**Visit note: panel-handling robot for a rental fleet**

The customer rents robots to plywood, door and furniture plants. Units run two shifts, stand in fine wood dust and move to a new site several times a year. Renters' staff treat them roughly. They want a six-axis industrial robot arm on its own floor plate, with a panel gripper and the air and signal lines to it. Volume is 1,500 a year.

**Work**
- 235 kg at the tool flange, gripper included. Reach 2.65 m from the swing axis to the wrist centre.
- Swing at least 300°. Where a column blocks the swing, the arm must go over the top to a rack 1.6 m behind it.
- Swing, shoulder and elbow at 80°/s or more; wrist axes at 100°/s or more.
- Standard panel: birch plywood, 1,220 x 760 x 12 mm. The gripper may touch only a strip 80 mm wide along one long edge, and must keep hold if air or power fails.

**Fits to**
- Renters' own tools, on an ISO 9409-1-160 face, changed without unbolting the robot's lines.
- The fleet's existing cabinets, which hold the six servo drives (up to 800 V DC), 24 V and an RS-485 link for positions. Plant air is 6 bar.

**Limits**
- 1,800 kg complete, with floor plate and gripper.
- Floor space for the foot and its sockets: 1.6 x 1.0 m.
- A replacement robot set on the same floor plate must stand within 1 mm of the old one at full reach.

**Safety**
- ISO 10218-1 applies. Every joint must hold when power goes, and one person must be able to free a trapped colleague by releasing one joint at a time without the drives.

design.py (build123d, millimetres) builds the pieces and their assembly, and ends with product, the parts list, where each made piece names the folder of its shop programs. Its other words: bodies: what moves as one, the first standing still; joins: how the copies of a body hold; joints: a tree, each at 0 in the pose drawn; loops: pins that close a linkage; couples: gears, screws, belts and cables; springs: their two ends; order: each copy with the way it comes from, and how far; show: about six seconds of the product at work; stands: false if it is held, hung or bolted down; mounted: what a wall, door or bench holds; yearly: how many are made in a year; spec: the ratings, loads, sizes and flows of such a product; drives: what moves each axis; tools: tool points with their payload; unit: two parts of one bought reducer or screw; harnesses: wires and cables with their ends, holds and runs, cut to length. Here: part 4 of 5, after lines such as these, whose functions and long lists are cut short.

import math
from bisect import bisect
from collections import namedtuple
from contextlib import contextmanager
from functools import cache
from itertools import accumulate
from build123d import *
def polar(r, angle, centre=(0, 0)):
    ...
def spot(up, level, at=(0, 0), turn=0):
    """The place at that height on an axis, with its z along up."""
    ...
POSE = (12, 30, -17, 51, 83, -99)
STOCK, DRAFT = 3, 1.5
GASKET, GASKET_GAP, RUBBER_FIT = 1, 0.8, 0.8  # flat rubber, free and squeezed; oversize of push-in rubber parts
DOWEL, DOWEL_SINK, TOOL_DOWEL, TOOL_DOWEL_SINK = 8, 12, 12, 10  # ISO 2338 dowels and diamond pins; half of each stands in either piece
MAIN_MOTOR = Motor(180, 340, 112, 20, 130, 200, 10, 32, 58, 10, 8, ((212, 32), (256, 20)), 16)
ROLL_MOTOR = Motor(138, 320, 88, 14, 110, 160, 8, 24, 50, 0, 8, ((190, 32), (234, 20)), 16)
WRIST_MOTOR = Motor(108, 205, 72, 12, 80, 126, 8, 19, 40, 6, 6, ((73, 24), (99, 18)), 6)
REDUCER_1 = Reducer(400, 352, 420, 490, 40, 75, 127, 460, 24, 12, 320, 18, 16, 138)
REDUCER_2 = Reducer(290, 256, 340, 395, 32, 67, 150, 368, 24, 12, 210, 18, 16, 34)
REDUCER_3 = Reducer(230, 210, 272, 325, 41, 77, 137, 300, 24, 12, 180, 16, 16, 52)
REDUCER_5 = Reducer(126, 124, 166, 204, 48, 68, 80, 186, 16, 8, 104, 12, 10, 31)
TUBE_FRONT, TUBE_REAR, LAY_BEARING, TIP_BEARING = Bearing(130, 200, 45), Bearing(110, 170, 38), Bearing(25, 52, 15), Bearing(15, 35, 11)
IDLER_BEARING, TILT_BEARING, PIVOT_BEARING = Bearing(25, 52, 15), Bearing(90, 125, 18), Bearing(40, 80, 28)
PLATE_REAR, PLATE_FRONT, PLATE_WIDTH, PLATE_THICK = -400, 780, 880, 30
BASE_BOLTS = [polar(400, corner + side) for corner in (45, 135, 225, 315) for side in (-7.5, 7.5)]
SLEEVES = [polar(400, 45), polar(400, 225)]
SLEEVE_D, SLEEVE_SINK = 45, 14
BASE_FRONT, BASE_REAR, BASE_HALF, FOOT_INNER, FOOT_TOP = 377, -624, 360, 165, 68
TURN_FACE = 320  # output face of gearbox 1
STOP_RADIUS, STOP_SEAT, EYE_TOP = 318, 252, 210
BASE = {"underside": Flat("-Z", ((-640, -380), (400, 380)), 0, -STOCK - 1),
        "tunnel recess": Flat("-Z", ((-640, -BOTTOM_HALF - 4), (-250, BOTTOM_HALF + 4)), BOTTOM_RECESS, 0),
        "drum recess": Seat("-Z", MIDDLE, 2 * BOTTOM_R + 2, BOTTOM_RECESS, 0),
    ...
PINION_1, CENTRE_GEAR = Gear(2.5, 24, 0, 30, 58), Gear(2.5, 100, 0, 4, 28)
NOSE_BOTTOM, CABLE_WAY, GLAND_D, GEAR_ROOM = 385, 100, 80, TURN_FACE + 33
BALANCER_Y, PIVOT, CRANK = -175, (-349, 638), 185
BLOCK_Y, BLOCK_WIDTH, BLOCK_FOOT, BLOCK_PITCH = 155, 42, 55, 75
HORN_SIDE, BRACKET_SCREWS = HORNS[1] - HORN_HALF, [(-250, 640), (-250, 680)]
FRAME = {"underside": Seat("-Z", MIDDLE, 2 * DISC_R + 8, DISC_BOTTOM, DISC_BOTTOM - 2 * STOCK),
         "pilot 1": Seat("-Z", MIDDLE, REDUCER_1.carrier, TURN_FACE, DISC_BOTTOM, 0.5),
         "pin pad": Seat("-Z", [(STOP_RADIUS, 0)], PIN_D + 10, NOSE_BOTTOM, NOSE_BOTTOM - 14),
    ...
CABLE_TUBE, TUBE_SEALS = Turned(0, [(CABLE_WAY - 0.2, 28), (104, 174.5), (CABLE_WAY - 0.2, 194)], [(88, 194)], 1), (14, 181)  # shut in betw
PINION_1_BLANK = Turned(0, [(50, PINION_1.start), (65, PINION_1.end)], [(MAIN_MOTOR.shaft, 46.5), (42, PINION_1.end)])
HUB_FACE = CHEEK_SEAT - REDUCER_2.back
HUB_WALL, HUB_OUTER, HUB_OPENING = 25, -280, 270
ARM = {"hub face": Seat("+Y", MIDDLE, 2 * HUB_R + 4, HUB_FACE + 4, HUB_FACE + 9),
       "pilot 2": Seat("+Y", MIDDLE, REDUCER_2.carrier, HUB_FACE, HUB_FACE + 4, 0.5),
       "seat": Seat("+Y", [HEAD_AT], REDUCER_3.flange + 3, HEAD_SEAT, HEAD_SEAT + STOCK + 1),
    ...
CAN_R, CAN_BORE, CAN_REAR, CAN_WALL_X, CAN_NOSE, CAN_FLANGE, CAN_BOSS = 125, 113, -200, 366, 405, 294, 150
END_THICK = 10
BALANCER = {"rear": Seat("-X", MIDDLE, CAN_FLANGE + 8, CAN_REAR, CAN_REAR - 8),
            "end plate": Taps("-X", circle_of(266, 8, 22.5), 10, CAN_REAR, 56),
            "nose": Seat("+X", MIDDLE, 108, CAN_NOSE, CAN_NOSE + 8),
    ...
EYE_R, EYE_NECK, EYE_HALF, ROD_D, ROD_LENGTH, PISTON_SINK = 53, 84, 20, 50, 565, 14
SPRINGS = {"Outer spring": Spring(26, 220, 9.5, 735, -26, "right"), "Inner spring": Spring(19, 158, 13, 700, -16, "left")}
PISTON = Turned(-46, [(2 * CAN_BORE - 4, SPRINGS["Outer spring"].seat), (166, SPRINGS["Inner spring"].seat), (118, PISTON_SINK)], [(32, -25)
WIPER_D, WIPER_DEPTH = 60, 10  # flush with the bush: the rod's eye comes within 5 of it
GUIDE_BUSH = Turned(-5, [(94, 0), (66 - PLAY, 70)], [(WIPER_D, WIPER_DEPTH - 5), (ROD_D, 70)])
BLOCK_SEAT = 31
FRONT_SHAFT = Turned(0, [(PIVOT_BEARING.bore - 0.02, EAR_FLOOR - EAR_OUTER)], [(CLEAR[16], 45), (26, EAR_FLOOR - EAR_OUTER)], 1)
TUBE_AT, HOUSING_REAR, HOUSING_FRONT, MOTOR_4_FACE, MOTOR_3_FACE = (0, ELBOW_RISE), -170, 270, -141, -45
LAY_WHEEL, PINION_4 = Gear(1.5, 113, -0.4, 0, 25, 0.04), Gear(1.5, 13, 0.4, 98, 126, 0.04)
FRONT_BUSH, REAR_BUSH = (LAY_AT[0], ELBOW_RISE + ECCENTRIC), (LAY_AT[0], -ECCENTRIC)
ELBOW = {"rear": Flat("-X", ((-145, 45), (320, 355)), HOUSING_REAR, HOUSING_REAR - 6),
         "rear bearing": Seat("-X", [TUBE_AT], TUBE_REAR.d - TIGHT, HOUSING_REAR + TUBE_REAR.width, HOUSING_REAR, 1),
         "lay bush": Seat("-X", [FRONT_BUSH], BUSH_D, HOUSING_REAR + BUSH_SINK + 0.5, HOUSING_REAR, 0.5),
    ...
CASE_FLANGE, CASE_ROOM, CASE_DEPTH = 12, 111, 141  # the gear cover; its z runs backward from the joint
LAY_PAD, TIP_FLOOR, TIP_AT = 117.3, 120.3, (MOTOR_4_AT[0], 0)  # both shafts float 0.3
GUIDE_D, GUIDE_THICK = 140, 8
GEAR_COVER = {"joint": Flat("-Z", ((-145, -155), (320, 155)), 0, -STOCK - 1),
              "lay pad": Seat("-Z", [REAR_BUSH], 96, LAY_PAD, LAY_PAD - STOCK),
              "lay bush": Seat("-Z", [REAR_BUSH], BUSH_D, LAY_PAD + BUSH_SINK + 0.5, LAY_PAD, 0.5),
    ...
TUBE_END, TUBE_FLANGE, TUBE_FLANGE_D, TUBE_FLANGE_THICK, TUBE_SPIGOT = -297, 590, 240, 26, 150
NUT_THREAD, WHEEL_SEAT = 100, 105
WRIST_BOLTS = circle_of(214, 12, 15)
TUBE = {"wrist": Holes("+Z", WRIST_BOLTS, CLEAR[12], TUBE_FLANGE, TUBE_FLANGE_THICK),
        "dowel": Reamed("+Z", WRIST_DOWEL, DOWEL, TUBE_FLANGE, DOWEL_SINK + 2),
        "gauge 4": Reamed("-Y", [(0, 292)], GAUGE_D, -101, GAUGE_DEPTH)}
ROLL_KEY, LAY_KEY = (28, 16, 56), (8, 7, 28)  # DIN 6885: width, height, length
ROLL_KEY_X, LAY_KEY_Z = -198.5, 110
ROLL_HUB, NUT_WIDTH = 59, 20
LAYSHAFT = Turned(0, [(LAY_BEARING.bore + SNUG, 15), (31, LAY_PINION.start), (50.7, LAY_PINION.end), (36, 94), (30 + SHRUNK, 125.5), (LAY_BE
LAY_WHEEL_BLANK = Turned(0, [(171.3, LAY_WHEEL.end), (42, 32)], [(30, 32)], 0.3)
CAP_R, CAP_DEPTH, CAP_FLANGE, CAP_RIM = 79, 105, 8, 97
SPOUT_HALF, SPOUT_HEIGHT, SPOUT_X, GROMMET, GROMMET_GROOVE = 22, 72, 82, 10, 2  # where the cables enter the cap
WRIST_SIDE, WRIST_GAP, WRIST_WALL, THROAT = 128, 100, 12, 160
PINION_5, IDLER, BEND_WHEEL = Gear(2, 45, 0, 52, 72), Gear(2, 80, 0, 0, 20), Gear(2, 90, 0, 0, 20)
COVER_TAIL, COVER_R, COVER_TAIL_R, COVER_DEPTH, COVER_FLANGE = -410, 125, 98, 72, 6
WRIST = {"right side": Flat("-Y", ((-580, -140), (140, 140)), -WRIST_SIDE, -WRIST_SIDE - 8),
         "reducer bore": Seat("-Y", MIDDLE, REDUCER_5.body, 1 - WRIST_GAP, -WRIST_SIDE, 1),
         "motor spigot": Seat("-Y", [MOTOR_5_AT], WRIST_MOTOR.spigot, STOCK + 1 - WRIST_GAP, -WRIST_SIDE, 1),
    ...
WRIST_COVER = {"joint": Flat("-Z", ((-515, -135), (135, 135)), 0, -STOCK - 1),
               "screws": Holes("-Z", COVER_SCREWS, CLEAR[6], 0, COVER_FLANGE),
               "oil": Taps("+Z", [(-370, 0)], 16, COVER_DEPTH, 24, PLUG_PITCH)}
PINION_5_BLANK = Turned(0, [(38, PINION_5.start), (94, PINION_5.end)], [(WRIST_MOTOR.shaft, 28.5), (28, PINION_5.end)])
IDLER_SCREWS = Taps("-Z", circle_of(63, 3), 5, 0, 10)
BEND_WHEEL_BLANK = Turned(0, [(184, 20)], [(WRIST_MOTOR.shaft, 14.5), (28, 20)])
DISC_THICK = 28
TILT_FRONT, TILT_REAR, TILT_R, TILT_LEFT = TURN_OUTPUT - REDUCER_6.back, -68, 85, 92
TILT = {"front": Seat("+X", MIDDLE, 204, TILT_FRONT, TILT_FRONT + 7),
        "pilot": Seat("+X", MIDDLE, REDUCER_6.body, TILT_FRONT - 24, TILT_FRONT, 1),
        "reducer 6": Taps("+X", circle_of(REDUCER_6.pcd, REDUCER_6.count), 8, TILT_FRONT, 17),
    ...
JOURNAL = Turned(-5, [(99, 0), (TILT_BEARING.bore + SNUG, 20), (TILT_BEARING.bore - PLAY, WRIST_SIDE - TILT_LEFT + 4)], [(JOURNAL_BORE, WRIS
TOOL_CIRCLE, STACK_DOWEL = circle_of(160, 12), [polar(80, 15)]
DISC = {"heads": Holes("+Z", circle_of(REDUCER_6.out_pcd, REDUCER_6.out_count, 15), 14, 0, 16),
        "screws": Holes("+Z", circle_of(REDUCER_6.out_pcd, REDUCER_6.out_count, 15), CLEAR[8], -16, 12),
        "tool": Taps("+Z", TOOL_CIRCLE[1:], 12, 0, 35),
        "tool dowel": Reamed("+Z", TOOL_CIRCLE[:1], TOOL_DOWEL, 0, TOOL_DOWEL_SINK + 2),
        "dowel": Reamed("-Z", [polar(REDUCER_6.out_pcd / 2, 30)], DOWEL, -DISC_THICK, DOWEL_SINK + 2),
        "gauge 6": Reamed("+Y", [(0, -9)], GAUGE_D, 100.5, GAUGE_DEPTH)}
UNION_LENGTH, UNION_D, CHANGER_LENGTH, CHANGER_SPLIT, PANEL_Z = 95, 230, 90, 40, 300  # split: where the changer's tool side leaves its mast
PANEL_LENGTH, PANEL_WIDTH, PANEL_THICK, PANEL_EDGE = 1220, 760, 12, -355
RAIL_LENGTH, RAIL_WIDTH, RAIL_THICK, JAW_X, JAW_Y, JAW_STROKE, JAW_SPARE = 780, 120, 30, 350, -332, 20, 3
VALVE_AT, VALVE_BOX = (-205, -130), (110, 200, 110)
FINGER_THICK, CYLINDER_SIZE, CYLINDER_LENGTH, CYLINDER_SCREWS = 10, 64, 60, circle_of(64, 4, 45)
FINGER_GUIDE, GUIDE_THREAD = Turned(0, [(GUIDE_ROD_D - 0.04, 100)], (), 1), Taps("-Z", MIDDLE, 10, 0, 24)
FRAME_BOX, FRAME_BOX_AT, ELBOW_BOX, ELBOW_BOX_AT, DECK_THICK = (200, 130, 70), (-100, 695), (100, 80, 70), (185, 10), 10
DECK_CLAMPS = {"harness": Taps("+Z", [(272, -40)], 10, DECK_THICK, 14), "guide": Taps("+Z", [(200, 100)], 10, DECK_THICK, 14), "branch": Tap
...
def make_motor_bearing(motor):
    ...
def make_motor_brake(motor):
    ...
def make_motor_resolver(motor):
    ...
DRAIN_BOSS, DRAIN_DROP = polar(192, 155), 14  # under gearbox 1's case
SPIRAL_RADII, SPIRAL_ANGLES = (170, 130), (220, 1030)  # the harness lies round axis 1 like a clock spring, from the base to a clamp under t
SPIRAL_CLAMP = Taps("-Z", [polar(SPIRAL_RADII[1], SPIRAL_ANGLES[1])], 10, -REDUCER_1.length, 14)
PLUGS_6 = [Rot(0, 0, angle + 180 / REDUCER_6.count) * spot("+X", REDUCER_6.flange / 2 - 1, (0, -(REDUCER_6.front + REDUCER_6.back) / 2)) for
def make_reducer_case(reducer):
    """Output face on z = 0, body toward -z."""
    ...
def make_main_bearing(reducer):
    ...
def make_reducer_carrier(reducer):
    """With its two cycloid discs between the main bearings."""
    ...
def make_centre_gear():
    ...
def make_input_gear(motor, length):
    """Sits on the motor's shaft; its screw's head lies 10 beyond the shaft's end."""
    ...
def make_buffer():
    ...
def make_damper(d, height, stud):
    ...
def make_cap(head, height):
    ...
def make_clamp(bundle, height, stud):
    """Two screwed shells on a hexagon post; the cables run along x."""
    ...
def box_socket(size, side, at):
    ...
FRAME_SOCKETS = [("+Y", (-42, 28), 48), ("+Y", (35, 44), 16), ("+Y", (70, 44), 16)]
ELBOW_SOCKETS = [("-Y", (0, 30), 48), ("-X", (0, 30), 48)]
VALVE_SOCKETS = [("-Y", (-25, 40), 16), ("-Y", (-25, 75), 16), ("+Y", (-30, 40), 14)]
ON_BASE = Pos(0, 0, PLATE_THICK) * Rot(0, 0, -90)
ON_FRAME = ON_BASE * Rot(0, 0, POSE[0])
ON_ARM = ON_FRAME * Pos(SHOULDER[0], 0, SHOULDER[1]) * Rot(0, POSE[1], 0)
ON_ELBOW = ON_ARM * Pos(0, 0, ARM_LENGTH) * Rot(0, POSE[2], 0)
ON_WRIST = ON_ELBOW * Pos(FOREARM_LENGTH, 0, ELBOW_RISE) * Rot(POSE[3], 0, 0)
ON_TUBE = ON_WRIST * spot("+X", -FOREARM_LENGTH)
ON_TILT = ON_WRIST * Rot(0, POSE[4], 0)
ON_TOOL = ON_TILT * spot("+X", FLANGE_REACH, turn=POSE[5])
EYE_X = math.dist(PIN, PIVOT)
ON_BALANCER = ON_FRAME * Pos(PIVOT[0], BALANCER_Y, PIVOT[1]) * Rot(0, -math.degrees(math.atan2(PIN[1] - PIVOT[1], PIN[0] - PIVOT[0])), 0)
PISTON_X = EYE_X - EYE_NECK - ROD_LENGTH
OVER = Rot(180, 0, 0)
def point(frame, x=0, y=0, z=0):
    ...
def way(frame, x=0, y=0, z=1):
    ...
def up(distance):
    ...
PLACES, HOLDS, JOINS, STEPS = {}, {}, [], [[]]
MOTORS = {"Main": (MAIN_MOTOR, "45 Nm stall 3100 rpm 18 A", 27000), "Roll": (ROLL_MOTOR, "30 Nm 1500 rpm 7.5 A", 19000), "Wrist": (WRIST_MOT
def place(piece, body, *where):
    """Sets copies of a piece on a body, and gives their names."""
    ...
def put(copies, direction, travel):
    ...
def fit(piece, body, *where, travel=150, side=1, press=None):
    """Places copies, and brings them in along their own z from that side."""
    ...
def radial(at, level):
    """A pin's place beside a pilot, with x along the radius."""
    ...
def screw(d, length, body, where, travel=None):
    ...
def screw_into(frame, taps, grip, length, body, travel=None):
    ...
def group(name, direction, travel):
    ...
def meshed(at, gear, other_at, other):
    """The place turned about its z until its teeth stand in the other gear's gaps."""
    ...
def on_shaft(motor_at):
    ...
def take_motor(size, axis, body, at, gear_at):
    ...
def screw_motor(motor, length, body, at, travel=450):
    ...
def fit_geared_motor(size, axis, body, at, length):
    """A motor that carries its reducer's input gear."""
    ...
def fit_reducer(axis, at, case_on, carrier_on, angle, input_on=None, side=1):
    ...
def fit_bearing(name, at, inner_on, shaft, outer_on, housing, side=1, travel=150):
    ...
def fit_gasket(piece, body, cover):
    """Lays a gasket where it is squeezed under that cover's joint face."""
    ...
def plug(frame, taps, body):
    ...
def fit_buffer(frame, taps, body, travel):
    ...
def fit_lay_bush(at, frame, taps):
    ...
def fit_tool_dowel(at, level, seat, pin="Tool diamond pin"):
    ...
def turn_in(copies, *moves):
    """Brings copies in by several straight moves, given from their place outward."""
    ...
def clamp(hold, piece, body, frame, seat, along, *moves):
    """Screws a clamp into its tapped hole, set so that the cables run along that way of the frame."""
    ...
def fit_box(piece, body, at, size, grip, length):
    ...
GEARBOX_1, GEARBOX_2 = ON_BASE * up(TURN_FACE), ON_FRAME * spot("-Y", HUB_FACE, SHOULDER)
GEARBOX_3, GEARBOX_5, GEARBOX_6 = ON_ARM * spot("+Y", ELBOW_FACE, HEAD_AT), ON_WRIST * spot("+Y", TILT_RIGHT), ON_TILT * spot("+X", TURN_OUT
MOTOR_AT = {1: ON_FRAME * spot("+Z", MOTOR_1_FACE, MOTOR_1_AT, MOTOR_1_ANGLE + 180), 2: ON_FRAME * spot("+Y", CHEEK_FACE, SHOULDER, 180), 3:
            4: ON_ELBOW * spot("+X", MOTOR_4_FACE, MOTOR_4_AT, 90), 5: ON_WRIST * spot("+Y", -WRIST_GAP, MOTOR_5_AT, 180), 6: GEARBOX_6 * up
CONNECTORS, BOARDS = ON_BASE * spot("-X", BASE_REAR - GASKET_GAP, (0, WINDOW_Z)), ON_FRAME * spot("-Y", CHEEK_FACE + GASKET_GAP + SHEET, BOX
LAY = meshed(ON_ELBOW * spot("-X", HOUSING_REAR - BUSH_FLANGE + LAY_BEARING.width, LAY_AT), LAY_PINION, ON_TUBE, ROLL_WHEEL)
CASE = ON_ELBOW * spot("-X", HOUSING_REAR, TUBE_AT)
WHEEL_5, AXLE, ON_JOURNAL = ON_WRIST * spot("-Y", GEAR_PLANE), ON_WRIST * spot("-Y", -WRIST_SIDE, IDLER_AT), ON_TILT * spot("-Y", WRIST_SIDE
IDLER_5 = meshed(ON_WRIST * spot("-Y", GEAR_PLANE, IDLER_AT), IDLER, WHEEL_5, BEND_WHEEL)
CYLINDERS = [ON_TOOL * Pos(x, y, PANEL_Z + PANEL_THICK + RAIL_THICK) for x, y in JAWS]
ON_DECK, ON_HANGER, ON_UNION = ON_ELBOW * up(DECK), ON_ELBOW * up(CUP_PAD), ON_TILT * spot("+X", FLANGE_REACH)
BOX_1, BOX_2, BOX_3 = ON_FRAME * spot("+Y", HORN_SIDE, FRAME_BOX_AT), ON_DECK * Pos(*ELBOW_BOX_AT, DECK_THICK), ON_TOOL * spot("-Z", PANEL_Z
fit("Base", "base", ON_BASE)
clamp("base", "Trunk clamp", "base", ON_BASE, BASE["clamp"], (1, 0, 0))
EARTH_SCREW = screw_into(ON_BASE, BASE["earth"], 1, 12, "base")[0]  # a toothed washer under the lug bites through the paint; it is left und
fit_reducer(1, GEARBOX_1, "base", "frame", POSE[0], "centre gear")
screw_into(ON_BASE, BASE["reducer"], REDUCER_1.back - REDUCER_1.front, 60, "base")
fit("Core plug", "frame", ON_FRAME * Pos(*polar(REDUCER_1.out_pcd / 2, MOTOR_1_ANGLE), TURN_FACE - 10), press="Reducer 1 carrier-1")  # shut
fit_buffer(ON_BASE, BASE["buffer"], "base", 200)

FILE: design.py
with group("cable tube", way(ON_FRAME), 250):
    tube = ON_FRAME * places(FRAME["tube"])[0]
    fit("Cable tube", "frame", tube)
    for seal, side in zip(TUBE_SEALS, (-1, 1)):
        fit("Tube O-ring", "frame", tube * up(seal), travel=30, side=side)
with group("frame", way(ON_FRAME), 250):
    fit("Frame", "frame", ON_FRAME)
    fit("Stop pin", "frame", ON_FRAME * Pos(STOP_RADIUS, 0, NOSE_BOTTOM), side=-1)
    fit("Pin screw", "frame", ON_FRAME * places(FRAME["pin screw"], -1)[0])
screw_into(ON_FRAME, FRAME["reducer 1"], REDUCER_1.length, 150, "frame", 400)
clamp("carrier", "Trunk clamp", "frame", ON_FRAME * up(TURN_FACE), SPIRAL_CLAMP, (*polar(1, SPIRAL_ANGLES[1] - 70), 0))
fit("Base cap", "base", ON_BASE * places(BASE["sight hole"], -2.5)[0], travel=25, press="Base-1")
plug(ON_FRAME, FRAME["oil 1"], "frame")
with group("motor 1", way(MOTOR_AT[1]), 700):
    pinion = meshed(on_shaft(MOTOR_AT[1]), PINION_1, GEARBOX_1, CENTRE_GEAR)
    take_motor("Main", 1, "frame", MOTOR_AT[1], pinion)
    fit("Swing pinion", "rotor 1", pinion)
    fit("Pinion washer", "rotor 1", pinion * up(PINION_1_BLANK.inside[0][1]))
    screw(8, 20, "rotor 1", [pinion * up(PINION_1_BLANK.inside[0][1] + 3)])
turn_in(STEPS[-1].pop()["put"], way(ON_FRAME, z=90), way(ON_FRAME, -200, 450, 0))
screw_motor(MAIN_MOTOR, 40, "frame", MOTOR_AT[1])

# Axis 2
fit_reducer(2, GEARBOX_2, "frame", "lower arm", -POSE[1])
screw_into(ON_FRAME, FRAME["reducer 2"], REDUCER_2.back - REDUCER_2.front, 60, "frame")
fit_buffer(ON_FRAME, FRAME["buffer"], "frame", 200)
put(place("Lower arm", "lower arm", ON_ARM), way(GEARBOX_2), 400)
screw(16, 50, "lower arm", [ON_ARM * spot("-Y", HUB_FACE - HUB_WALL, at) for at in ARM["reducer 2"].at], 300)
fit_geared_motor("Main", 2, "frame", MOTOR_AT[2], 40)
plug(ON_FRAME, FRAME["oil 2"], "frame")

# Balancer. It is really closed in a press, and jacked to length while its shafts go in
with group("balancer", way(ON_FRAME, -1, 0, 0), 700):
    fit("Balancer housing", "balancer", ON_BALANCER)
    fit("Guide bush", "balancer", ON_BALANCER * spot("-X", CAN_NOSE), side=-1)
    screw_into(ON_BALANCER, BALANCER["bush screws"], BUSH_HOLES.depth, 12, "balancer")
    fit("Rod wiper", "balancer", ON_BALANCER * spot("-X", CAN_NOSE - GUIDE_BUSH.start), side=-1, press="Guide bush-1")
    piston, eye = ON_BALANCER * spot("+X", PISTON_X), ON_BALANCER * Pos(EYE_X, 0, 0) * Rot(90, 0, 0)
    for name, spring in SPRINGS.items():
        fit(name, "balancer", piston * up(spring.seat), side=-1, travel=600)
    with group("piston", way(piston, z=-1), 720):
        fit("Piston rod", "rod", piston)
        fit("Piston", "rod", piston, side=-1)
        screw_into(piston, ROD_THREAD, -PISTON.inside[0][1], 60, "rod")
    fit("End plate", "balancer", ON_BALANCER * spot("-X", CAN_REAR))
    screw_into(ON_BALANCER, BALANCER["end plate"], END_THICK, 30, "balancer")
    put(place("Rod eye", "rod", eye), way(piston), 100)
    fit_bearing("Pivot bearing", eye * up(-PIVOT_BEARING.width / 2), "lower arm", None, "rod", "Rod eye-1")
    for at in (eye, eye * OVER):
        fit("Eye spacer", "lower arm", at * up(PIVOT_BEARING.width / 2))
    for side, y in (("+Y", 1), ("-Y", -1)):
        shaft = ON_BALANCER * places(BALANCER["screw " + side])[0]
        pivot = ON_FRAME * spot(side, BALANCER_Y + y * BLOCK_Y, PIVOT)
        fit("Rear shaft", "balancer", shaft)
        with group("pivot " + side, way(pivot), 100):
            housing = fit("Pivot block", "frame", pivot)[0]
            fit_bearing("Pivot bearing", pivot * up(BLOCK_SEAT - PIVOT_BEARING.width), "balancer", None, "frame", housing, -1)
        fit("Shaft washer", "balancer", pivot * up(BLOCK_SEAT))
        screw(16, 70, "balancer", [pivot * up(BLOCK_SEAT + 6)])
screw_into(ON_FRAME, FRAME["blocks"], 35, 60, "frame", 350)
fit("Front shaft", "lower arm", ON_ARM * places(ARM["shaft screw"])[0], travel=250)
screw_into(ON_ARM, ARM["shaft screw"], FRONT_SHAFT.inside[0][1], 70, "lower arm", 250)

# Axis 3
fit_reducer(3, GEARBOX_3, "lower arm", "elbow", POSE[2])
screw_into(ON_ARM, ARM["reducer 3"], REDUCER_3.back - REDUCER_3.front, 70, "lower arm")
plug(ON_ARM, ARM["oil"], "lower arm")
plug(ON_ARM, ARM["drain"], "lower arm")
fit("Arm cap", "lower arm", ON_ARM * places(ARM["port"])[0], press="Lower arm-1")
FRONT_BEARING, REAR_BEARING = ON_TUBE * up(ELBOW["front bearing"].floor), ON_TUBE * up(ELBOW["rear bearing"].floor) * OVER
with group("elbow", way(GEARBOX_3), 300):
    fit("Elbow housing", "elbow", ON_ELBOW)
    fit("Tube front bearing outer", "elbow", FRONT_BEARING, press="Elbow housing-1")
    fit("Tube rear bearing outer", "elbow", REAR_BEARING, press="Elbow housing-1")
    for end in ("front", "rear"):
        fit("Elbow damper", "elbow", ON_ELBOW * places(ELBOW[end + " damper"])[0], travel=60)
screw(16, 55, "elbow", [ON_ELBOW * at for at in places(ELBOW["heads"])], 420)
fit_geared_motor("Main", 3, "elbow", MOTOR_AT[3], 40)

# Axis 4
with group("tube", way(ON_TUBE), 600):  # a split ring, laid behind the tube's collar, drives the seal home
    fit("Forearm tube", "forearm", ON_TUBE)
    fit("Front seal", "elbow", ON_TUBE * up(HOUSING_FRONT - 12), side=-1, travel=600, press="Elbow housing-1")
    fit("Tube front bearing inner", "forearm", FRONT_BEARING, side=-1, travel=600, press="Forearm tube-1")
fit("Preload ring", "forearm", REAR_BEARING * OVER, side=-1, travel=200)
fit("Tube rear bearing inner", "forearm", REAR_BEARING, travel=200)
fit_lay_bush(ON_ELBOW * spot("-X", HOUSING_REAR, FRONT_BUSH), ON_ELBOW, ELBOW["bush screws"])
LAY_FRONT, LAY_REAR = LAY * up(LAY_BEARING.width) * OVER, LAY * up(LAYSHAFT.outside[-1][1] - LAY_BEARING.width)
fit("Lay bearing outer", "elbow", LAY_FRONT, side=-1)
put(place("Roll key", "forearm", ON_TUBE * Pos(key_floor(WHEEL_SEAT, ROLL_KEY), 0, ROLL_KEY_X)), way(ON_TUBE, 1, 0, 0), 300)
fit("Roll wheel", "forearm", ON_TUBE * up(HOUSING_REAR - ROLL_HUB), side=-1, press="Forearm tube-1")  # the shrink fit holds twice the peak torque; the key backs it
fit("Lock nut", "forearm", ON_TUBE * up(HOUSING_REAR - ROLL_HUB - NUT_WIDTH), side=-1)
with group("layshaft", way(LAY), 200):  # built up under the bench press; the bare inner ring at its front passes the roll wheel's teeth
    fit("Layshaft", "layshaft", LAY)
    put(place("Lay key", "layshaft", LAY * Pos(key_floor(LAY_WHEEL_BLANK.inside[0][0], LAY_KEY), 0, LAY_KEY_Z)), way(LAY, 1, 0, 0), 30)
    fit("Lay wheel", "layshaft", LAY * up(LAYSHAFT.outside[3][1]), press="Layshaft-1")
    fit("Lay bearing inner", "layshaft", LAY_FRONT, press="Layshaft-1")
    fit_bearing("Lay bearing", LAY_REAR, "layshaft", "Layshaft-1", "elbow", None)
with group("motor 4", way(MOTOR_AT[4]), 560):
    pinion = meshed(on_shaft(MOTOR_AT[4]), PINION_4, LAY, LAY_WHEEL)
    take_motor("Roll", 4, "elbow", MOTOR_AT[4], pinion)
    fit("Roll pinion", "rotor 4", pinion, press="Roll motor rotor-1")
screw_motor(ROLL_MOTOR, 30, "elbow", MOTOR_AT[4])
fit_bearing("Tip bearing", pinion * up(PINION_4.end), "rotor 4", "Roll pinion-1", "elbow", None)
fit("Tip washer", "rotor 4", pinion * up(PINION_4.end + TIP_BEARING.width))
screw(8, 120, "rotor 4", [pinion * up(PINION_4.end + TIP_BEARING.width + 2)])
fit("Dowel", "elbow", *[ON_ELBOW * at for at in places(ELBOW["dowels"], -DOWEL_SINK)], press="Elbow housing-1")
with group("gear cover", way(CASE), 200):  # it carries two bearings, so it lies metal on metal, on anaerobic flange sealant, its screws at 24 Nm
    fit("Gear cover", "elbow", CASE)
    fit_lay_bush(CASE * spot("-Z", LAY_PAD, REAR_BUSH, 180), CASE, GEAR_COVER["bush screws"])
    fit("Rear seal", "elbow", CASE * up(CASE_ROOM + 1), side=-1, press="Gear cover-1")
screw_into(ON_ELBOW, ELBOW["cover"], CASE_FLANGE, 25, "elbow")
plug(CASE, GEAR_COVER["oil"], "elbow")
fit("Cable guide", "elbow", CASE * up(CASE_DEPTH))
fit("Guide holder", "elbow", CASE * up(CASE_DEPTH + GUIDE_THICK))
screw_into(CASE, GEAR_COVER["holder"], GUIDE_THICK + SHEET, 20, "elbow")

# Axes 5 and 6
fit("Dowel", "forearm", ON_TUBE * places(TUBE["dowel"], -DOWEL_SINK)[0], travel=30, press="Forearm tube-1")
with group("fork", way(ON_TUBE), 100):
    fit("Wrist housing", "forearm", ON_WRIST)
    clamp("wrist", "Wrist clamp", "forearm", ON_WRIST, spot("+Y", STOCK - WRIST_GAP, WRIST["clamp"].at[0]), (1, 0, 0), way(ON_WRIST, 0, 48, 0), way(ON_WRIST, -150, 0, 0))
    fit("Wrist damper", "forearm", ON_WRIST * places(WRIST["damper"])[0], travel=350)
bolts = screw_into(ON_WRIST, WRIST["tube"], TUBE_FLANGE_THICK, 50, "forearm")
STEPS[-1].pop()
for bolt, (y, z) in zip(bolts, WRIST_BOLTS):
    turn_in([bolt], way(ON_WRIST, -70, 0, 0), way(ON_WRIST, 0, 3 * y, 3 * z))
with group("tilt", way(ON_WRIST, 1, 0, 0), 350):
    fit("Tilt body", "tilt", ON_TILT)
    with group("drive 6", way(GEARBOX_6), 300):
        fit_reducer(6, GEARBOX_6, "tilt", "flange", POSE[5] + 15)
        for at in PLUGS_6:
            fit("Small oil plug", "tilt", GEARBOX_6 * at, travel=30)
        fit_geared_motor("Wrist", 6, "tilt", MOTOR_AT[6], 25)
    screw(8, 35, "tilt", [ON_UNION * Pos(*at, POST_FOOT) for at in TILT["reducer 6"].at if at not in TORQUE_SCREWS])
    fit("Torque arm", "tilt", ON_UNION * up(POST_FOOT))
    screw(8, 40, "tilt", [ON_UNION * Pos(*at, POST_FOOT + BRACKET) for at in TORQUE_SCREWS])
    fit("Tilt cap", "tilt", ON_TILT * spot("-X", TILT_REAR))
    screw_into(ON_TILT, TILT["cap"], COVER_FLANGE, 16, "tilt")
fit_reducer(5, GEARBOX_5, "forearm", "tilt", POSE[4], "bend wheel", -1)
screw_into(ON_WRIST, WRIST["reducer"], REDUCER_5.back - REDUCER_5.front, 35, "forearm")
screw_into(ON_TILT, TILT["reducer 5"], REDUCER_5.length - 16, 80, "tilt")
with group("journal", way(ON_WRIST, 0, 1, 0), 150):
    fit("Journal", "tilt", ON_JOURNAL)
    fit_bearing("Tilt bearing", ON_JOURNAL, "tilt", "Journal-1", "forearm", None)
screw_into(ON_TILT, TILT["journal screws"], JOURNAL_HOLES.depth, 55, "tilt")
with group("motor 5", way(MOTOR_AT[5]), 350):
    pinion = meshed(on_shaft(MOTOR_AT[5]), PINION_5, IDLER_5, IDLER)
    take_motor("Wrist", 5, "forearm", MOTOR_AT[5], pinion)
screw_motor(WRIST_MOTOR, 30, "forearm", MOTOR_AT[5])
fit("Idler axle", "forearm", AXLE)
with group("idler", way(AXLE), 100):
    fit("Idler", "idler", IDLER_5)
    fit_bearing("Idler bearing", IDLER_5, "forearm", None, "idler", "Idler-1", -1)
    fit("Retaining washer", "idler", *[IDLER_5 * at for at in places(IDLER_SCREWS)])
    screw_into(IDLER_5, IDLER_SCREWS, 1.2, 8, "idler")
fit("Axle washer", "forearm", IDLER_5 * up(IDLER_BEARING.width))
screw(10, 70, "forearm", [IDLER_5 * up(IDLER_BEARING.width + 2)])
for piece, body_name, at, blank in (("Bend pinion", "rotor 5", pinion, PINION_5_BLANK), ("Bend wheel", "bend wheel", WHEEL_5, BEND_WHEEL_BLANK)):
    fit(piece, body_name, at)
    fit("Small washer", body_name, at * up(blank.inside[0][1]))
    screw(6, 16, body_name, [at * up(blank.inside[0][1] + 2)])

# Brackets and clamps
with group("frame box", way(ON_FRAME, 0, -1, 0), 150):
    fit("Box bracket", "frame", ON_FRAME * spot("-Y", HORN_SIDE))
    fit_box("Frame box", "frame", BOX_1, FRAME_BOX, BRACKET, 16)
screw_into(ON_FRAME, FRAME["bracket"], BRACKET, 20, "frame")
clamp("frame", "Trunk clamp", "frame", ON_FRAME, FRAME["clamp"], (1, -1, 0), way(ON_FRAME, 0, 0, 15), way(ON_FRAME, 0, -400, 0))
clamp("cheek", "Branch clamp", "frame", ON_FRAME, FRAME["cheek clamp"], (0, 2, 1), way(ON_FRAME, -10, 0, 0), way(ON_FRAME, 0, 0, 30), way(ON_FRAME, 0, 500, 0))
for k in (1, 2):
    clamp(f"arm {k}", "Conduit holder", "lower arm", ON_ARM, ARM[f"clamp {k}"], (-0.1, 0, 1))
with group("deck", way(ON_DECK), 150):
    fit("Deck", "elbow", ON_DECK)
    fit_box("Elbow box", "elbow", BOX_2, ELBOW_BOX, DECK_THICK, 20)
    for hold, piece, along in (("harness", "Arch clamp", (0, 1, 0)), ("guide", "Conduit guide", (1, 0, 0)), ("branch", "Branch clamp", (-4, 1, 0)), ("loop", "Loop holder", (2, 1, 0))):
        clamp(hold, piece, "elbow", ON_DECK, DECK_CLAMPS[hold], along)
screw_into(ON_ELBOW, ELBOW["deck screws"], DECK_THICK, 30, "elbow")
fit("Hanger", "elbow", ON_HANGER, side=-1, travel=60)
screw_into(ON_ELBOW, ELBOW["hanger screws"], HANGER_THICK, 20, "elbow")
clamp("hanger", "Branch clamp", "elbow", ON_HANGER, HANGER_CLAMP, (0, 1, 0))
clamp("barrel", "Branch clamp", "elbow", ON_ELBOW, ELBOW["clamp"], (0, 0, 1))
clamp("tube", "Tube clamp", "elbow", CASE, GEAR_COVER["clamp"], (1, 0, 0))
for hold, link, frame, seat in (("inlet", "Lower arm", ON_ARM, ARM["inlet"]), ("outlet", "Lower arm", ON_ARM, ARM["outlet"]), ("boards", "Frame", ON_FRAME, FRAME["gland"])):
    mouth = frame * spot("-Y", seat.mouth, seat.at[0])
    HOLDS[hold] = {"by": fit("Gland", link.lower(), mouth, travel=400, press=link + "-1")[0], "at": point(mouth, z=-7), "along": way(mouth)}
grommet = ON_JOURNAL * up(JOURNAL.start + 1)
fit("Journal grommet", "tilt", grommet, side=-1, travel=40, press="Journal-1")
for hold, (_, [at]) in zip(("journal power", "journal signal"), JOURNAL_LEADS):
    HOLDS[hold] = {"by": "Journal grommet-1", "at": point(grommet, *at, GROMMET / 2), "along": way(grommet)}

# Sockets and boards
fit_gasket("Connector gasket", "base", CONNECTORS)
with group("connector plate", way(CONNECTORS), 100):
    fit("Connector plate", "base", CONNECTORS)
    fit("Power socket", "base", CONNECTORS * Pos(*POWER_SOCKET, BRACKET))
    screw_into(CONNECTORS, POWER_SOCKET_SCREWS, 4, 8, "base")
    fit("Round socket", "base", *[CONNECTORS * Pos(x, y, BRACKET) * OVER for x, y in ROUND_SOCKETS], side=-1)
    fit("Air coupling", "base", CONNECTORS * Pos(*AIR_INLET, BRACKET) * OVER, side=-1)
    fit("Oil coupling", "base", CONNECTORS * Pos(*OIL_OUTLET, BRACKET) * OVER, side=-1)
    fit("Socket nut", "base", *[CONNECTORS * Pos(x, y, 0) * OVER for x, y in (*ROUND_SOCKETS, AIR_INLET, OIL_OUTLET)])
screw_into(ON_BASE, BASE["connector plate"], GASKET_GAP + BRACKET, 16, "base")
fit_gasket("Board gasket", "frame", BOARDS * up(SHEET) * OVER)
with group("boards", way(BOARDS, z=-1), 100):
    fit("Board cover", "frame", BOARDS)
    fit("Button boot", "frame", *[BOARDS * Pos(x, y, 0) for x, y in BOOTS], side=-1, travel=30, press="Board cover-1")
    fit("Standoff", "frame", *[BOARDS * Pos(x, y, 0) for x, y in STANDOFFS], side=-1, travel=30, press="Board cover-1")
    for piece, at in (("Measuring board", MEASURING_AT), ("Brake board", BRAKE_AT), ("Battery", BATTERY_AT)):
        fit(piece, "frame", BOARDS * Pos(*at, STANDOFF))
    screw(3, 8, "frame", [BOARDS * Pos(x, y, STANDOFF + BOARD_THICK) for x, y in STANDOFFS])
    guard = BOARDS * Pos(*BRAKE_AT, -GUARD_THICK)
    fit("Button guard", "frame", guard, side=-1, travel=30)
    screw(3, 12, "frame", [guard * at for at in places(GUARD_SCREWS)])
screw_into(ON_FRAME, FRAME["cover"], GASKET_GAP + SHEET, 16, "frame")

# Covers
fit("Hub cover", "lower arm", ON_ARM * spot("-Y", HUB_OUTER))
screw_into(ON_ARM, ARM["cover"], SHEET, 12, "lower arm")
for piece, seal, body_name, frame, taps, thick, length in (("Bottom plate", "Bottom gasket", "base", ON_BASE, BASE["bottom plate"], SHEET, 12), ("Cable cap", "Cap gasket", "elbow", CASE, GEAR_COVER["cap"], CAP_FLANGE, 20)):
    cover = frame * spot(taps.up, taps.top) * up(GASKET_GAP)
    fit_gasket(seal, body_name, cover)
    if piece == "Cable cap":
        put(place("Cap grommet", body_name, cover * spot("+X", SPOUT_X)), way(cover), 100)
    fit(piece, body_name, cover)
    screw_into(frame, taps, GASKET_GAP + thick, length, body_name)
RIGHT_COVER, LEFT_COVER = ON_WRIST * spot("-Y", -WRIST_SIDE - GASKET_GAP), ON_WRIST * spot("+Y", WRIST_SIDE + GASKET_GAP)
for cover, taps in ((RIGHT_COVER, WRIST["right cover"]), (LEFT_COVER, WRIST["left cover"])):
    fit_gasket("Wrist gasket", "forearm", cover)
    fit("Wrist cover", "forearm", cover)
    screw_into(ON_WRIST, taps, GASKET_GAP + COVER_FLANGE, 16, "forearm")
plug(RIGHT_COVER, WRIST_COVER["oil"], "forearm")
clamp("cover", "Wrist holder", "forearm", LEFT_COVER, WRIST_COVER["oil"], (1, 0, 0))
with group("tool disc", way(ON_TOOL), 150):
    fit("Tool disc", "flange", ON_TOOL)
    fit("Diamond pin", "flange", ON_TOOL * radial(*DISC["dowel"].at, DOWEL_SINK - DISC_THICK) * OVER, travel=30, press="Tool disc-1")
screw(8, 25, "flange", [ON_TOOL * at for at in places(DISC["screws"])])

# Onto the floor plate. The robot is really lowered onto it, and six anchors hold it down
with group("floor plate", way(ON_BASE, z=-1), 100):
    fit("Floor plate", "base", ON_BASE * up(-PLATE_THICK))
    fit("Guide sleeve", "base", *[ON_BASE * Pos(x, y, -SLEEVE_SINK) for x, y in SLEEVES])
for foot in zip(BASE_BOLTS[::2], BASE_BOLTS[1::2]):
    for piece, level in (("Base washer", FOOT_TOP), ("Base bolt", FOOT_TOP + 4)):
        turn_in(place(piece, "base", *[ON_BASE * Pos(x, y, level) for x, y in foot]), way(ON_BASE, z=120), way(ON_BASE, *map(sum, zip(*foot)), 0))

# Tool. Air and signals pass from union to changer through ports in their faces, which are left undrawn
fit_tool_dowel(TOOL_CIRCLE[0], 0, "Tool disc-1")
put(place("Union rotor", "flange", ON_TOOL) + place("Union stator", "tilt", ON_UNION), way(ON_TOOL), 150)
screw(8, 20, "tilt", [ON_UNION * Pos(*POST_AT, POST_FOOT) * OVER], 60)
screw(12, 30, "flange", [ON_TOOL * Pos(x, y, 14) for x, y in TOOL_CIRCLE[1::2]])
fit_tool_dowel(*STACK_DOWEL, UNION_LENGTH, "Union rotor-1")
fit("Changer master", "flange", ON_TOOL * up(UNION_LENGTH))
screw(12, 30, "flange", [ON_TOOL * Pos(x, y, UNION_LENGTH + 14) for x, y in TOOL_CIRCLE[::2]])
fit("Changer tool side", "flange", ON_TOOL * up(UNION_LENGTH), press="Changer master-1")  # the changer's lock, which is left undrawn, holds it like a press fit
fit_tool_dowel(TOOL_CIRCLE[0], UNION_LENGTH + CHANGER_LENGTH, "Changer tool side-1")
fit("Gripper column", "flange", ON_TOOL * up(UNION_LENGTH + CHANGER_LENGTH))
fit_tool_dowel(*STACK_DOWEL, PANEL_Z, "Gripper column-1", "Tool dowel")
with group("gripper", way(ON_TOOL), 150):
    fit("Gripper plate", "flange", ON_TOOL * up(PANEL_Z))
    fit_box("Valve box", "flange", BOX_3, VALVE_BOX, PANEL_THICK, 20)
    fit("Gripper rail", "flange", ON_TOOL * up(PANEL_Z + PANEL_THICK))
    screw_into(ON_TOOL * up(PANEL_Z + PANEL_THICK), RAIL["plate"], PANEL_THICK, 30, "flange")
    for k, at in enumerate(CYLINDERS, 1):
        put(place("Cylinder", "flange", at) + place("Cylinder rod", f"finger {k}", at), way(at), 100)
        screw(6, 70, "flange", [at * Pos(x, y, CYLINDER_LENGTH) for x, y in CYLINDER_SCREWS])
        guide, finger = ON_TOOL * Pos(*JAW_GUIDES[k - 1], PANEL_Z), at * up(-RAIL_THICK - PANEL_THICK)
        fit("Finger bush", "flange", guide * up(PANEL_THICK), travel=60, press="Gripper rail-1")
        with group(f"finger {k}", way(at, z=-1), 120):
            fit("Finger", f"finger {k}", finger * (up(-FINGER_THICK) if k == 1 else Rot(0, 180, 0)))
            fit("Finger guide", f"finger {k}", guide, travel=30)
            screw_into(guide, GUIDE_THREAD, FINGER_THICK, 30, f"finger {k}", 60)
        screw(10, 30, f"finger {k}", [finger * up(-FINGER_THICK) * OVER], 60)
screw(12, 150, "flange", [ON_TOOL * Pos(x, y, PANEL_Z + PANEL_THICK) for x, y in TOOL_CIRCLE[1::2]])
put(place("Panel", "flange", ON_TOOL * Pos(0, PANEL_EDGE, PANEL_Z)), way(ON_TOOL, 0, -1, 0), 100)


# ======== Wiring ========
# Supply rails. All come from the controller's cabinet, which fuses them and whose stop circuit cuts the drives and BRAKE:
#   U, V, W of each axis   its servo drive, 800 V DC link; 18 A (axes 1 to 3), 7.5 A (4), 6 A (5, 6); power socket, a screened cable to each motor's power plug
#   PE      power socket pins 22 to 28, to each motor and to the earth screw in the base
#   BRAKE   24 V, 4.5 A; power socket pin 10 to the brake board, and through a diode and a 2-core cable to the brake contacts of each power plug
#   RELEASE 24 V, 1 A; power socket pins 11 and 12; it reaches a brake only while the enable button and that brake's button are both held
#   +24V    0.3 A; signal socket to the measuring board, which feeds each resolver and reads it and the winding's thermistor through the motor's signal plug
#   VBAT    3.6 V; without +24V the battery pulses the resolvers and keeps the turn counters running
#   TOOL    24 V, 0.5 A, and air at 6 bar; second round socket and air coupling, through dress pack, rotary union and tool changer to the valve box
def socket(copy, plug, at, **words):
    return {"on": copy, "by": plug, "at": point(at), "out": way(at), **words}


def led(frame, *points):
    return [point(frame, *p) for p in points]


def sleeved(*via, cover="sleeve"):
    return {"via": list(via), "cover": cover}


def to_motor(axis, hold, power, signal, *points):
    """From the last hold: power and brake in a sleeve, and beside them the resolver's cable."""
    return [sleeved(hold, power, *points, f"motor {axis}"), [hold, signal, *points, f"sensor {axis}"]]

def holds(*names):
    return {name: HOLDS[name] for name in names}


def resolver_nets(axis):
    """Four twisted pairs. Each exciter feeds three resolvers; the thermistors of all six windings lie in series."""
    return [f"EXC{(axis + 2) // 3}", "GND", f"SIN{axis}", "GND", f"COS{axis}", "GND", f"PTC{axis}", f"PTC{axis + 1}" if axis < 6 else "GND"]


def cable(kind, start, end, nets, first_pins, last_pins, colours, amps):
    return {"kind": kind, "from": start, "to": end, "cores": [[net, str(a), str(b), colour, amps * (net != "PE")] for net, a, b, colour in zip(nets, first_pins, last_pins, colours)]}


def tool_lines(start, end, air_start=None, air_end=None):
    return [cable("4x0.5 screened robot cable", start, end, ["TOOL24V", "TOOL0V", "GRIP", "GRIPPED"], range(1, 5), range(1, 5), COLOURS, 0.5),
            {"kind": "black PU hose 8 mm", "d": 8, "from": air_start or start, "to": air_end or end}]


COLOURS = ["white", "brown", "green", "yellow", "grey", "pink", "blue", "red"]  # DIN 47100
SIGNAL_NETS, BRAKE_NETS = ["+24V", "GND", "RS485A", "RS485B"], ["BRAKE", "RELEASE", "0V"]
AXIS_MOTORS = [("Main", 1), ("Main", 2), ("Main", 3), ("Roll", 1), ("Wrist", 2), ("Wrist", 1)]
POWER_CABLES = {"Main": ("4x4 screened robot cable", 18, "M23 6"), "Roll": ("4x1.5 screened robot cable", 7.5, "M23 6"), "Wrist": ("4x1.0 screened robot cable", 6, "M17 7")}
POWER_PINS = {"M23 6": (1, 2, 6, 3), "M17 7": (1, 2, 3, 7)}  # U, V, W, PE of these 630 V AC power inserts; the brake has pins 4 and 5
ARM_ENDS = {"power": socket("Connector plate-1", "heavy-duty 32", CONNECTORS * Pos(*POWER_SOCKET, BRACKET - 24) * OVER, drawn="Power socket-1", amps=25),
            **{name: socket("Connector plate-1", "M23 12", CONNECTORS * Pos(*at, BRACKET - 22) * OVER, drawn=f"Round socket-{k}", keyed=f"insert coding {k}") for k, (name, at) in enumerate(zip(("signal", "customer"), ROUND_SOCKETS), 1)},
            "air": socket("Air coupling-1", "fitting", CONNECTORS * Pos(*AIR_INLET, BRACKET - 22) * OVER),
            "earth": {"on": EARTH_SCREW, "by": "ring M6", "at": point(ON_BASE * places(BASE["earth"])[0]), "out": way(ON_BASE, -1, 0, 0), "row": way(ON_BASE, z=-1)},
            "box": socket("Frame box-1", "M12 4", BOX_1 * box_socket(FRAME_BOX, *FRAME_SOCKETS[1][:2])),
            "box air": socket("Frame box-1", "fitting", BOX_1 * box_socket(FRAME_BOX, *FRAME_SOCKETS[2][:2])),
            "link": {"board": "Measuring board-1", "ref": "J1"}, "brakes": {"board": "Brake board-1", "ref": "J1"},
            **{f"resolvers {k}": {"board": "Measuring board-1", "ref": f"J{k + 1}", "keyed": "labelled, and by the length of its leads"} for k in (1, 2)}}
ARM_CABLES = [cable("4x0.25 screened robot cable", "signal", "link", SIGNAL_NETS, range(1, 5), range(1, 5), COLOURS, 0.3),
              cable("3x0.75 robot cable", "power", "brakes", BRAKE_NETS, (10, 11, 12), (7, 8, 15), ("brown", "black", "blue"), 4.5), *tool_lines("customer", "box", "air", "box air")]
for axis, (size, copy) in enumerate(AXIS_MOTORS, 1):
    motor, (kind, amps, plug_kind), end = MOTORS[size][0], POWER_CABLES[size], f"motor {axis}"
    phase, pin = 3 * axis - 2 + 3 * (axis > 3), 8 * ((axis - 1) % 3) + 1
    for name, plugged, (level, _) in zip((end, f"sensor {axis}"), (plug_kind, "M12 8"), motor.sockets):
        ARM_ENDS[name] = socket(f"{size} motor case-{copy}", plugged, MOTOR_AT[axis] * spot("+X", motor.size / 2 + motor.socket_height, (0, level)))
    ARM_CABLES += [cable(kind, "power", end, [f"U{axis}", f"V{axis}", f"W{axis}", "PE"], (phase, phase + 1, phase + 2, 21 + axis), POWER_PINS[plug_kind], ("brown", "black", "grey", "green-yellow"), amps),
                   cable("2x0.34 robot cable", "brakes", end, [f"BRAKE{axis}", "0V"], (axis, 8 + axis), (4, 5), COLOURS, 0.9 if size == "Main" else 0.5),
                   cable("8x0.14 screened robot cable", f"resolvers {(axis + 2) // 3}", f"sensor {axis}", resolver_nets(axis), range(pin, pin + 8), range(1, 9), COLOURS, 0.05)]
for name, leaving in (("motor 1", way(ON_FRAME, z=-1)), ("motor 4", way(ON_ELBOW, 1, 0, 0)), ("sensor 4", way(ON_ELBOW, 1, 0, 0))):
    ARM_ENDS[name]["exit"] = leaving
SPIRAL = [(*polar(SPIRAL_RADII[0] - 2 * k, SPIRAL_ANGLES[0] + 45 * k), max(35, 75 - 20 * k, 8 * k - 20)) for k in range(18)]
# Motor 2's branch leaves the trunk above the cable tube, and the boards' branch joins it side by side ahead of the loop over axis 2
BREAKOUTS = {"riser": {"at": point(ON_FRAME, 5, -5, 400), "along": way(ON_FRAME, 1, -1, 6)}, "shoulder": {"at": point(ON_FRAME, 155, -165, 480), "along": way(ON_FRAME, 1, -5, 0)}}
VALVE_PORTS = [BOX_3 * box_socket(VALVE_BOX, side, at) for side, at, _ in VALVE_SOCKETS]


def hose(name, d, start, end, *via, **words):
    return {"name": name, **words, "ends": {"a": socket(start[0], "fitting", start[1]), "b": socket(end[0], "fitting", end[1])}, "runs": [["a", *via, "b"]],
            "cables": [{"kind": f"black PU hose {d} mm", "d": d, "from": "a", "to": "b"}]}


HARNESSES = [
    {"name": "Arm", "after": "Tube clamp-1", "ends": ARM_ENDS, "cables": ARM_CABLES, "wires": [["PE", "power.28", "earth.1", "4 mm2 green-yellow"]],
     "holds": holds("base", "carrier", "frame", "boards", "cheek", "inlet", "outlet", "harness", "branch", "barrel", "hanger", "tube", "wrist", "journal power", "journal signal") | BREAKOUTS,
     "runs": [sleeved("power", 242, "base", cover="ties"), ["power", 230, "earth"], ["signal", 245, "base"], ["customer", 255, "base"], ["air", 245, "base"],
              sleeved("base", 2250, *led(ON_BASE, *SPIRAL), "carrier", 435, *led(ON_BASE, (0, 0, 210), (0, 0, 360)), "riser", 135, "frame", 125, "shoulder"),
              sleeved("shoulder", 180, "boards"),
              *[["boards", 164, end] for end in ("link", "brakes", "resolvers 1", "resolvers 2")],
              *to_motor(1, "carrier", 700, 740, *led(ON_FRAME, (-20, 10, 210), (-20, 10, 400))),
              sleeved("riser", 375, *led(ON_FRAME, (20, -25, 520), (30, -25, 610), (40, -5, 680)), "cheek"),
              *to_motor(2, "cheek", 405, 440, *led(ON_FRAME, (30, 250, 780), (70, 350, 780))),
              ["frame", 420, *led(ON_FRAME, (90, -190, 460), (-30, -300, 480)), "box"], ["frame", 430, *led(ON_FRAME, (105, -190, 465), (0, -305, 500)), "box air"],
              sleeved("shoulder", 850, *led(ON_FRAME, (190, -240, 495), (290, -335, 580), (430, -360, 700), (520, -365, 840)), "inlet", 735, *led(ON_ARM, (105, -175, 330), (80, -175, 550), (90, -185, 770)), "outlet",
                      970, *led(ON_ARM, (95, -375, 940), (90, -370, 1150), (130, -300, 1380)), "harness", 295, *led(ON_ELBOW, (268, 70, 362), (225, 138, 362)), "branch"),
              sleeved("harness", 320, *led(ON_ELBOW, (272, 70, 352), (245, 145, 290)), "barrel", 700, *led(ON_ELBOW, (260, 190, 50), (290, 200, -50), (220, 190, -180), (100, 100, -240)), "hanger"),
              *to_motor(3, "hanger", 545, 600, *led(ON_ELBOW, (105, -70, -290), (90, 0, -355), (30, 130, -320))),
              *to_motor(4, "harness", 445, 410, *led(ON_ELBOW, (275, 100, 355), (200, 220, 340))),
              sleeved("branch", 715, *led(ON_ELBOW, (0, 180, 375), (-180, 270, 355), (-328, 315, 260)), "tube", 1180, *led(ON_ELBOW, (-363, 70, 200), (-313, 5, 200), (0, 0, 200), (400, 0, 200)), "wrist"),
              *to_motor(5, "wrist", 120, 130),
              sleeved("wrist", 685, *led(ON_WRIST, (-440, 60, 8), (-390, 135, 8), (-250, 160, 8), (-70, 178, 8)), "journal power", 15, "motor 6"),
              ["wrist", 700, *led(ON_WRIST, (-440, 60, -8), (-390, 135, -8), (-250, 160, -8), (-70, 178, -8)), "journal signal", 27, "sensor 6"]]},
    {"name": "Battery lead", "after": "Battery-1", "ends": {"cell": socket("Battery-1", "lead", BOARDS * spot("-X", BATTERY_AT[0] - 15, (BATTERY_AT[1], STANDOFF + 24)), row=way(BOARDS, 0, 1, 0)), "plug": {"board": "Measuring board-1", "ref": "J4"}},
     "runs": [["cell", 50, "plug"]], "wires": [["VBAT", "cell.1", "plug.1", "AWG24 red", 0.01], ["GND", "cell.2", "plug.2", "AWG24 black", 0.01]]},
    {"name": "Lower dress pack", "holds": holds("arm 1", "arm 2"), "cables": tool_lines("frame", "elbow"),
     "ends": {"frame": socket("Frame box-1", "M40 4", BOX_1 * box_socket(FRAME_BOX, *FRAME_SOCKETS[0][:2]), exit=way(ON_FRAME, 0.8, -0.6, 0)),
              "elbow": socket("Elbow box-1", "M40 4", BOX_2 * box_socket(ELBOW_BOX, *ELBOW_SOCKETS[0][:2]))},
     "runs": [sleeved("frame", 930, *led(ON_FRAME, (70, -425, 580), (290, -420, 660), (430, -390, 810)), "arm 1", 444, "arm 2", 940, *led(ON_ARM, (-15, -350, 990), (15, -330, 1170), (70, -260, 1380)), "elbow", cover="conduit 42")]},
    {"name": "Upper dress pack", "holds": holds("loop", "cover"), "cables": tool_lines("elbow", "union"),
     "ends": {"elbow": socket("Elbow box-1", "M40 4", BOX_2 * box_socket(ELBOW_BOX, *ELBOW_SOCKETS[1][:2])),
              "union": socket("Union stator-1", "M40 4", ON_UNION * spot("+X", UNION_SOCKET[0], (0, UNION_SOCKET[1])), exit=way(ON_UNION, z=-1))},
     "runs": [sleeved("elbow", 156, "loop", 2040, *led(ON_ELBOW, (-430, -150, 365), (-600, -40, 320), (-480, 110, 400), (-150, 115, 445), (200, 100, 424), (430, 100, 370)), "cover", cover="conduit 36"),
              sleeved("cover", 680, *led(ON_WRIST, (-200, 270, 10), (-30, 310, -20)), "union", cover="conduit 17")]},
    {"name": "Valve lead", "ends": {"changer": socket("Changer tool side-1", "M12 4", ON_TOOL * spot("-X", -108, (0, UNION_LENGTH + 73))), "valve": socket("Valve box-1", "M12 4", VALVE_PORTS[0])},
     "runs": [["changer", 230, *led(ON_TOOL, (-200, 30, 165), (-225, 80, 215)), "valve"]], "cables": tool_lines("changer", "valve")[:1]},
    hose("Valve hose", 8, ("Changer tool side-1", ON_TOOL * spot("-X", -108, (0, UNION_LENGTH + 51))), ("Valve box-1", VALVE_PORTS[1]), 265, *led(ON_TOOL, (-200, 10, 140), (-248, 45, 180))),
    hose("Jaw hose", 6, ("Valve box-1", VALVE_PORTS[2]), ("Cylinder-1", CYLINDERS[0] * spot("+Y", CYLINDER_SIZE / 2, (0, 12))), 265, *led(ON_TOOL, (-275, -290, 255), (-335, -240, 290))),
    hose("Cross hose", 6, *((f"Cylinder-{k}", at * spot("-Y", -CYLINDER_SIZE / 2, (0, 12))) for k, at in enumerate(CYLINDERS, 1)), 780, *led(ON_TOOL, (-280, -420, 354), (280, -420, 354))),
    hose("Oil hose", 10, ("Reducer 1 case-1", GEARBOX_1 * Pos(*DRAIN_BOSS, 2 - REDUCER_1.length - DRAIN_DROP) * spot("-X", -13)), ("Oil coupling-1", CONNECTORS * Pos(*OIL_OUTLET, BRACKET - 22) * OVER),
         440, *led(ON_BASE, (-300, 90, 160), (-450, 105, 135)), after="@connector plate")]


def copies(piece, shape):
    return [at * shape for _, at in PLACES[piece]]


if __name__ == "__main__":
    assembly = Compound(children=[
        *copies("Base", make_base()),  # Base
        *copies("Trunk clamp", make_clamp(*CLAMPS["Trunk clamp"])),  # Trunk clamp
        *copies("Screw M6x12", cap_screw(6, 12)),  # Screw M6x12
        *copies("Reducer 1 case", make_reducer_case(REDUCER_1)),  # Reducer 1 case
        *copies("Reducer 1 bearing", make_main_bearing(REDUCER_1)),  # Reducer 1 bearing
        *copies("Reducer 1 carrier", make_reducer_carrier(REDUCER_1)),  # Reducer 1 carrier
        *copies("Reducer 1 input", make_centre_gear()),  # Reducer 1 input
        *copies("Reducer 1 O-ring", make_o_ring(REDUCER_1.body)),  # Reducer 1 O-ring
        *copies("Dowel", make_dowel(DOWEL, DOWEL_SINK)),  # Dowel
        *copies("Screw M12x60", cap_screw(12, 60)),  # Screw M12x60
        *copies("Core plug", make_core_plug()),  # Core plug
        *copies("Buffer post", make_buffer_post()),  # Buffer post
        *copies("Stop buffer", make_buffer()),  # Stop buffer
        *copies("Screw M16x60", cap_screw(16, 60)),  # Screw M16x60
        *copies("Cable tube", make_cable_tube()),  # Cable tube
        *copies("Tube O-ring", make_o_ring(CABLE_WAY)),  # Tube O-ring
        *copies("Frame", make_frame()),  # Frame
        *copies("Stop pin", make_stop_pin()),  # Stop pin
        *copies("Pin screw", make_pin_screw()),  # Pin screw
        *copies("Screw M16x150", cap_screw(16, 150)),  # Screw M16x150
        *copies("Base cap", make_cap(48, 14)),  # Base cap
        *copies("Oil plug", make_oil_plug(16, 21, 12)),  # Oil plug
        *copies("Main motor case", make_motor_case(MAIN_MOTOR)),  # Main motor case
        *copies("Main motor stator", make_motor_stator(MAIN_MOTOR)),  # Main motor stator
        *copies("Main motor brake", make_motor_brake(MAIN_MOTOR)),  # Main motor brake
        *copies("Main motor resolver", make_motor_resolver(MAIN_MOTOR)),  # Main motor resolver
        *copies("Main motor bearing", make_motor_bearing(MAIN_MOTOR)),  # Main motor bearing
        *copies("Main motor O-ring", make_o_ring(MAIN_MOTOR.spigot)),  # Main motor O-ring
        *copies("Main motor rotor", make_motor_rotor(MAIN_MOTOR)),  # Main motor rotor
        *copies("Swing pinion", make_swing_pinion()),  # Swing pinion
        *copies("Pinion washer", ring(8.4, 40, 3)),  # Pinion washer
        *copies("Screw M8x20", cap_screw(8, 20)),  # Screw M8x20
        *copies("Screw M10x40", cap_screw(10, 40)),  # Screw M10x40
        *copies("Reducer 2 case", make_reducer_case(REDUCER_2)),  # Reducer 2 case
        *copies("Reducer 2 bearing", make_main_bearing(REDUCER_2)),  # Reducer 2 bearing
        *copies("Reducer 2 carrier", make_reducer_carrier(REDUCER_2)),  # Reducer 2 carrier
        *copies("Reducer 2 O-ring", make_o_ring(REDUCER_2.body)),  # Reducer 2 O-ring
        *copies("Lower arm", make_lower_arm()),  # Lower arm
        *copies("Screw M16x50", cap_screw(16, 50)),  # Screw M16x50
        *copies("Reducer 2 input", make_input_gear(MAIN_MOTOR, 100)),  # Reducer 2 input
        *copies("Screw M8x25", cap_screw(8, 25)),  # Screw M8x25
        *copies("Balancer housing", make_balancer_housing()),  # Balancer housing
        *copies("Guide bush", make_guide_bush()),  # Guide bush
        *copies("Rod wiper", ring(ROD_D, WIPER_D, WIPER_DEPTH)),  # Rod wiper
        *copies("Screw M5x12", cap_screw(5, 12)),  # Screw M5x12
        *copies("Outer spring", make_outer_spring()),  # Outer spring
        *copies("Inner spring", make_inner_spring()),  # Inner spring
        *copies("Piston rod", make_piston_rod()),  # Piston rod
        *copies("Piston", make_piston()),  # Piston
        *copies("Screw M20x60", cap_screw(20, 60)),  # Screw M20x60
        *copies("End plate", make_end_plate()),  # End plate
        *copies("Screw M10x30", cap_screw(10, 30)),  # Screw M10x30
        *copies("Rod eye", make_rod_eye()),  # Rod eye
        *copies("Pivot bearing inner", make_inner_ring(PIVOT_BEARING)),  # Pivot bearing inner
        *copies("Pivot bearing outer", make_outer_ring(PIVOT_BEARING)),  # Pivot bearing outer
        *copies("Eye spacer", make_eye_spacer()),  # Eye spacer
        *copies("Rear shaft", make_rear_shaft()),  # Rear shaft
        *copies("Pivot block", make_pivot_block()),  # Pivot block
        *copies("Shaft washer", ring(17, 50, 6)),  # Shaft washer
        *copies("Screw M16x70", cap_screw(16, 70)),  # Screw M16x70
        *copies("Front shaft", make_front_shaft()),  # Front shaft
        *copies("Reducer 3 case", make_reducer_case(REDUCER_3)),  # Reducer 3 case
        *copies("Reducer 3 bearing", make_main_bearing(REDUCER_3)),  # Reducer 3 bearing
        *copies("Reducer 3 carrier", make_reducer_carrier(REDUCER_3)),  # Reducer 3 carrier
        *copies("Reducer 3 O-ring", make_o_ring(REDUCER_3.body)),  # Reducer 3 O-ring
        *copies("Screw M12x70", cap_screw(12, 70)),  # Screw M12x70
        *copies("Arm cap", make_cap(64, 22)),  # Arm cap
        *copies("Elbow housing", make_elbow_housing()),  # Elbow housing
        *copies("Tube front bearing outer", make_cup(TUBE_FRONT)),  # Tube front bearing outer
        *copies("Tube rear bearing outer", make_cup(TUBE_REAR)),  # Tube rear bearing outer
        *copies("Elbow damper", make_damper(64, 26, 12)),  # Elbow damper
        *copies("Screw M16x55", cap_screw(16, 55)),  # Screw M16x55
        *copies("Reducer 3 input", make_input_gear(MAIN_MOTOR, 165)),  # Reducer 3 input
        *copies("Forearm tube", make_forearm_tube()),  # Forearm tube
        *copies("Front seal", make_lip_seal(160, 200)),  # Front seal
        *copies("Tube front bearing inner", make_cone(TUBE_FRONT)),  # Tube front bearing inner
        *copies("Preload ring", make_preload_ring()),  # Preload ring
        *copies("Tube rear bearing inner", make_cone(TUBE_REAR)),  # Tube rear bearing inner
        *copies("Lay bush", make_lay_bush()),  # Lay bush
        *copies("Layshaft", make_layshaft()),  # Layshaft
        *copies("Lay bearing inner", make_ribbed_ring(LAY_BEARING)),  # Lay bearing inner
        *copies("Lay bearing outer", make_roller_ring(LAY_BEARING)),  # Lay bearing outer
        *copies("Lay key", key_body(*LAY_KEY)),  # Lay key
        *copies("Roll key", key_body(*ROLL_KEY)),  # Roll key
        *copies("Roll wheel", make_roll_wheel()),  # Roll wheel
        *copies("Lock nut", make_lock_nut()),  # Lock nut
        *copies("Lay wheel", make_lay_wheel()),  # Lay wheel
        *copies("Roll motor case", make_motor_case(ROLL_MOTOR)),  # Roll motor case
        *copies("Roll motor stator", make_motor_stator(ROLL_MOTOR)),  # Roll motor stator
        *copies("Roll motor brake", make_motor_brake(ROLL_MOTOR)),  # Roll motor brake
        *copies("Roll motor resolver", make_motor_resolver(ROLL_MOTOR)),  # Roll motor resolver
        *copies("Roll motor bearing", make_motor_bearing(ROLL_MOTOR)),  # Roll motor bearing
        *copies("Roll motor O-ring", make_o_ring(ROLL_MOTOR.spigot)),  # Roll motor O-ring
        *copies("Roll motor rotor", make_motor_rotor(ROLL_MOTOR)),  # Roll motor rotor
        *copies("Roll pinion", make_roll_pinion()),  # Roll pinion
        *copies("Screw M8x30", cap_screw(8, 30)),  # Screw M8x30
        *copies("Tip bearing inner", make_inner_ring(TIP_BEARING)),  # Tip bearing inner
        *copies("Tip bearing outer", make_outer_ring(TIP_BEARING)),  # Tip bearing outer
        *copies("Tip washer", ring(8.4, 19, 2)),  # Tip washer
        *copies("Screw M8x120", cap_screw(8, 120)),  # Screw M8x120
        *copies("Diamond pin", make_diamond_pin(DOWEL, DOWEL_SINK)),  # Diamond pin
        *copies("Gear cover", make_gear_cover()),  # Gear cover
        *copies("Rear seal", make_lip_seal(85, 110)),  # Rear seal
        *copies("Cable guide", make_cable_guide()),  # Cable guide
        *copies("Guide holder", make_guide_holder()),  # Guide holder
        *copies("Screw M5x20", cap_screw(5, 20)),  # Screw M5x20
        *copies("Wrist housing", make_wrist_housing()),  # Wrist housing
        *copies("Wrist clamp", make_clamp(*CLAMPS["Wrist clamp"])),  # Wrist clamp
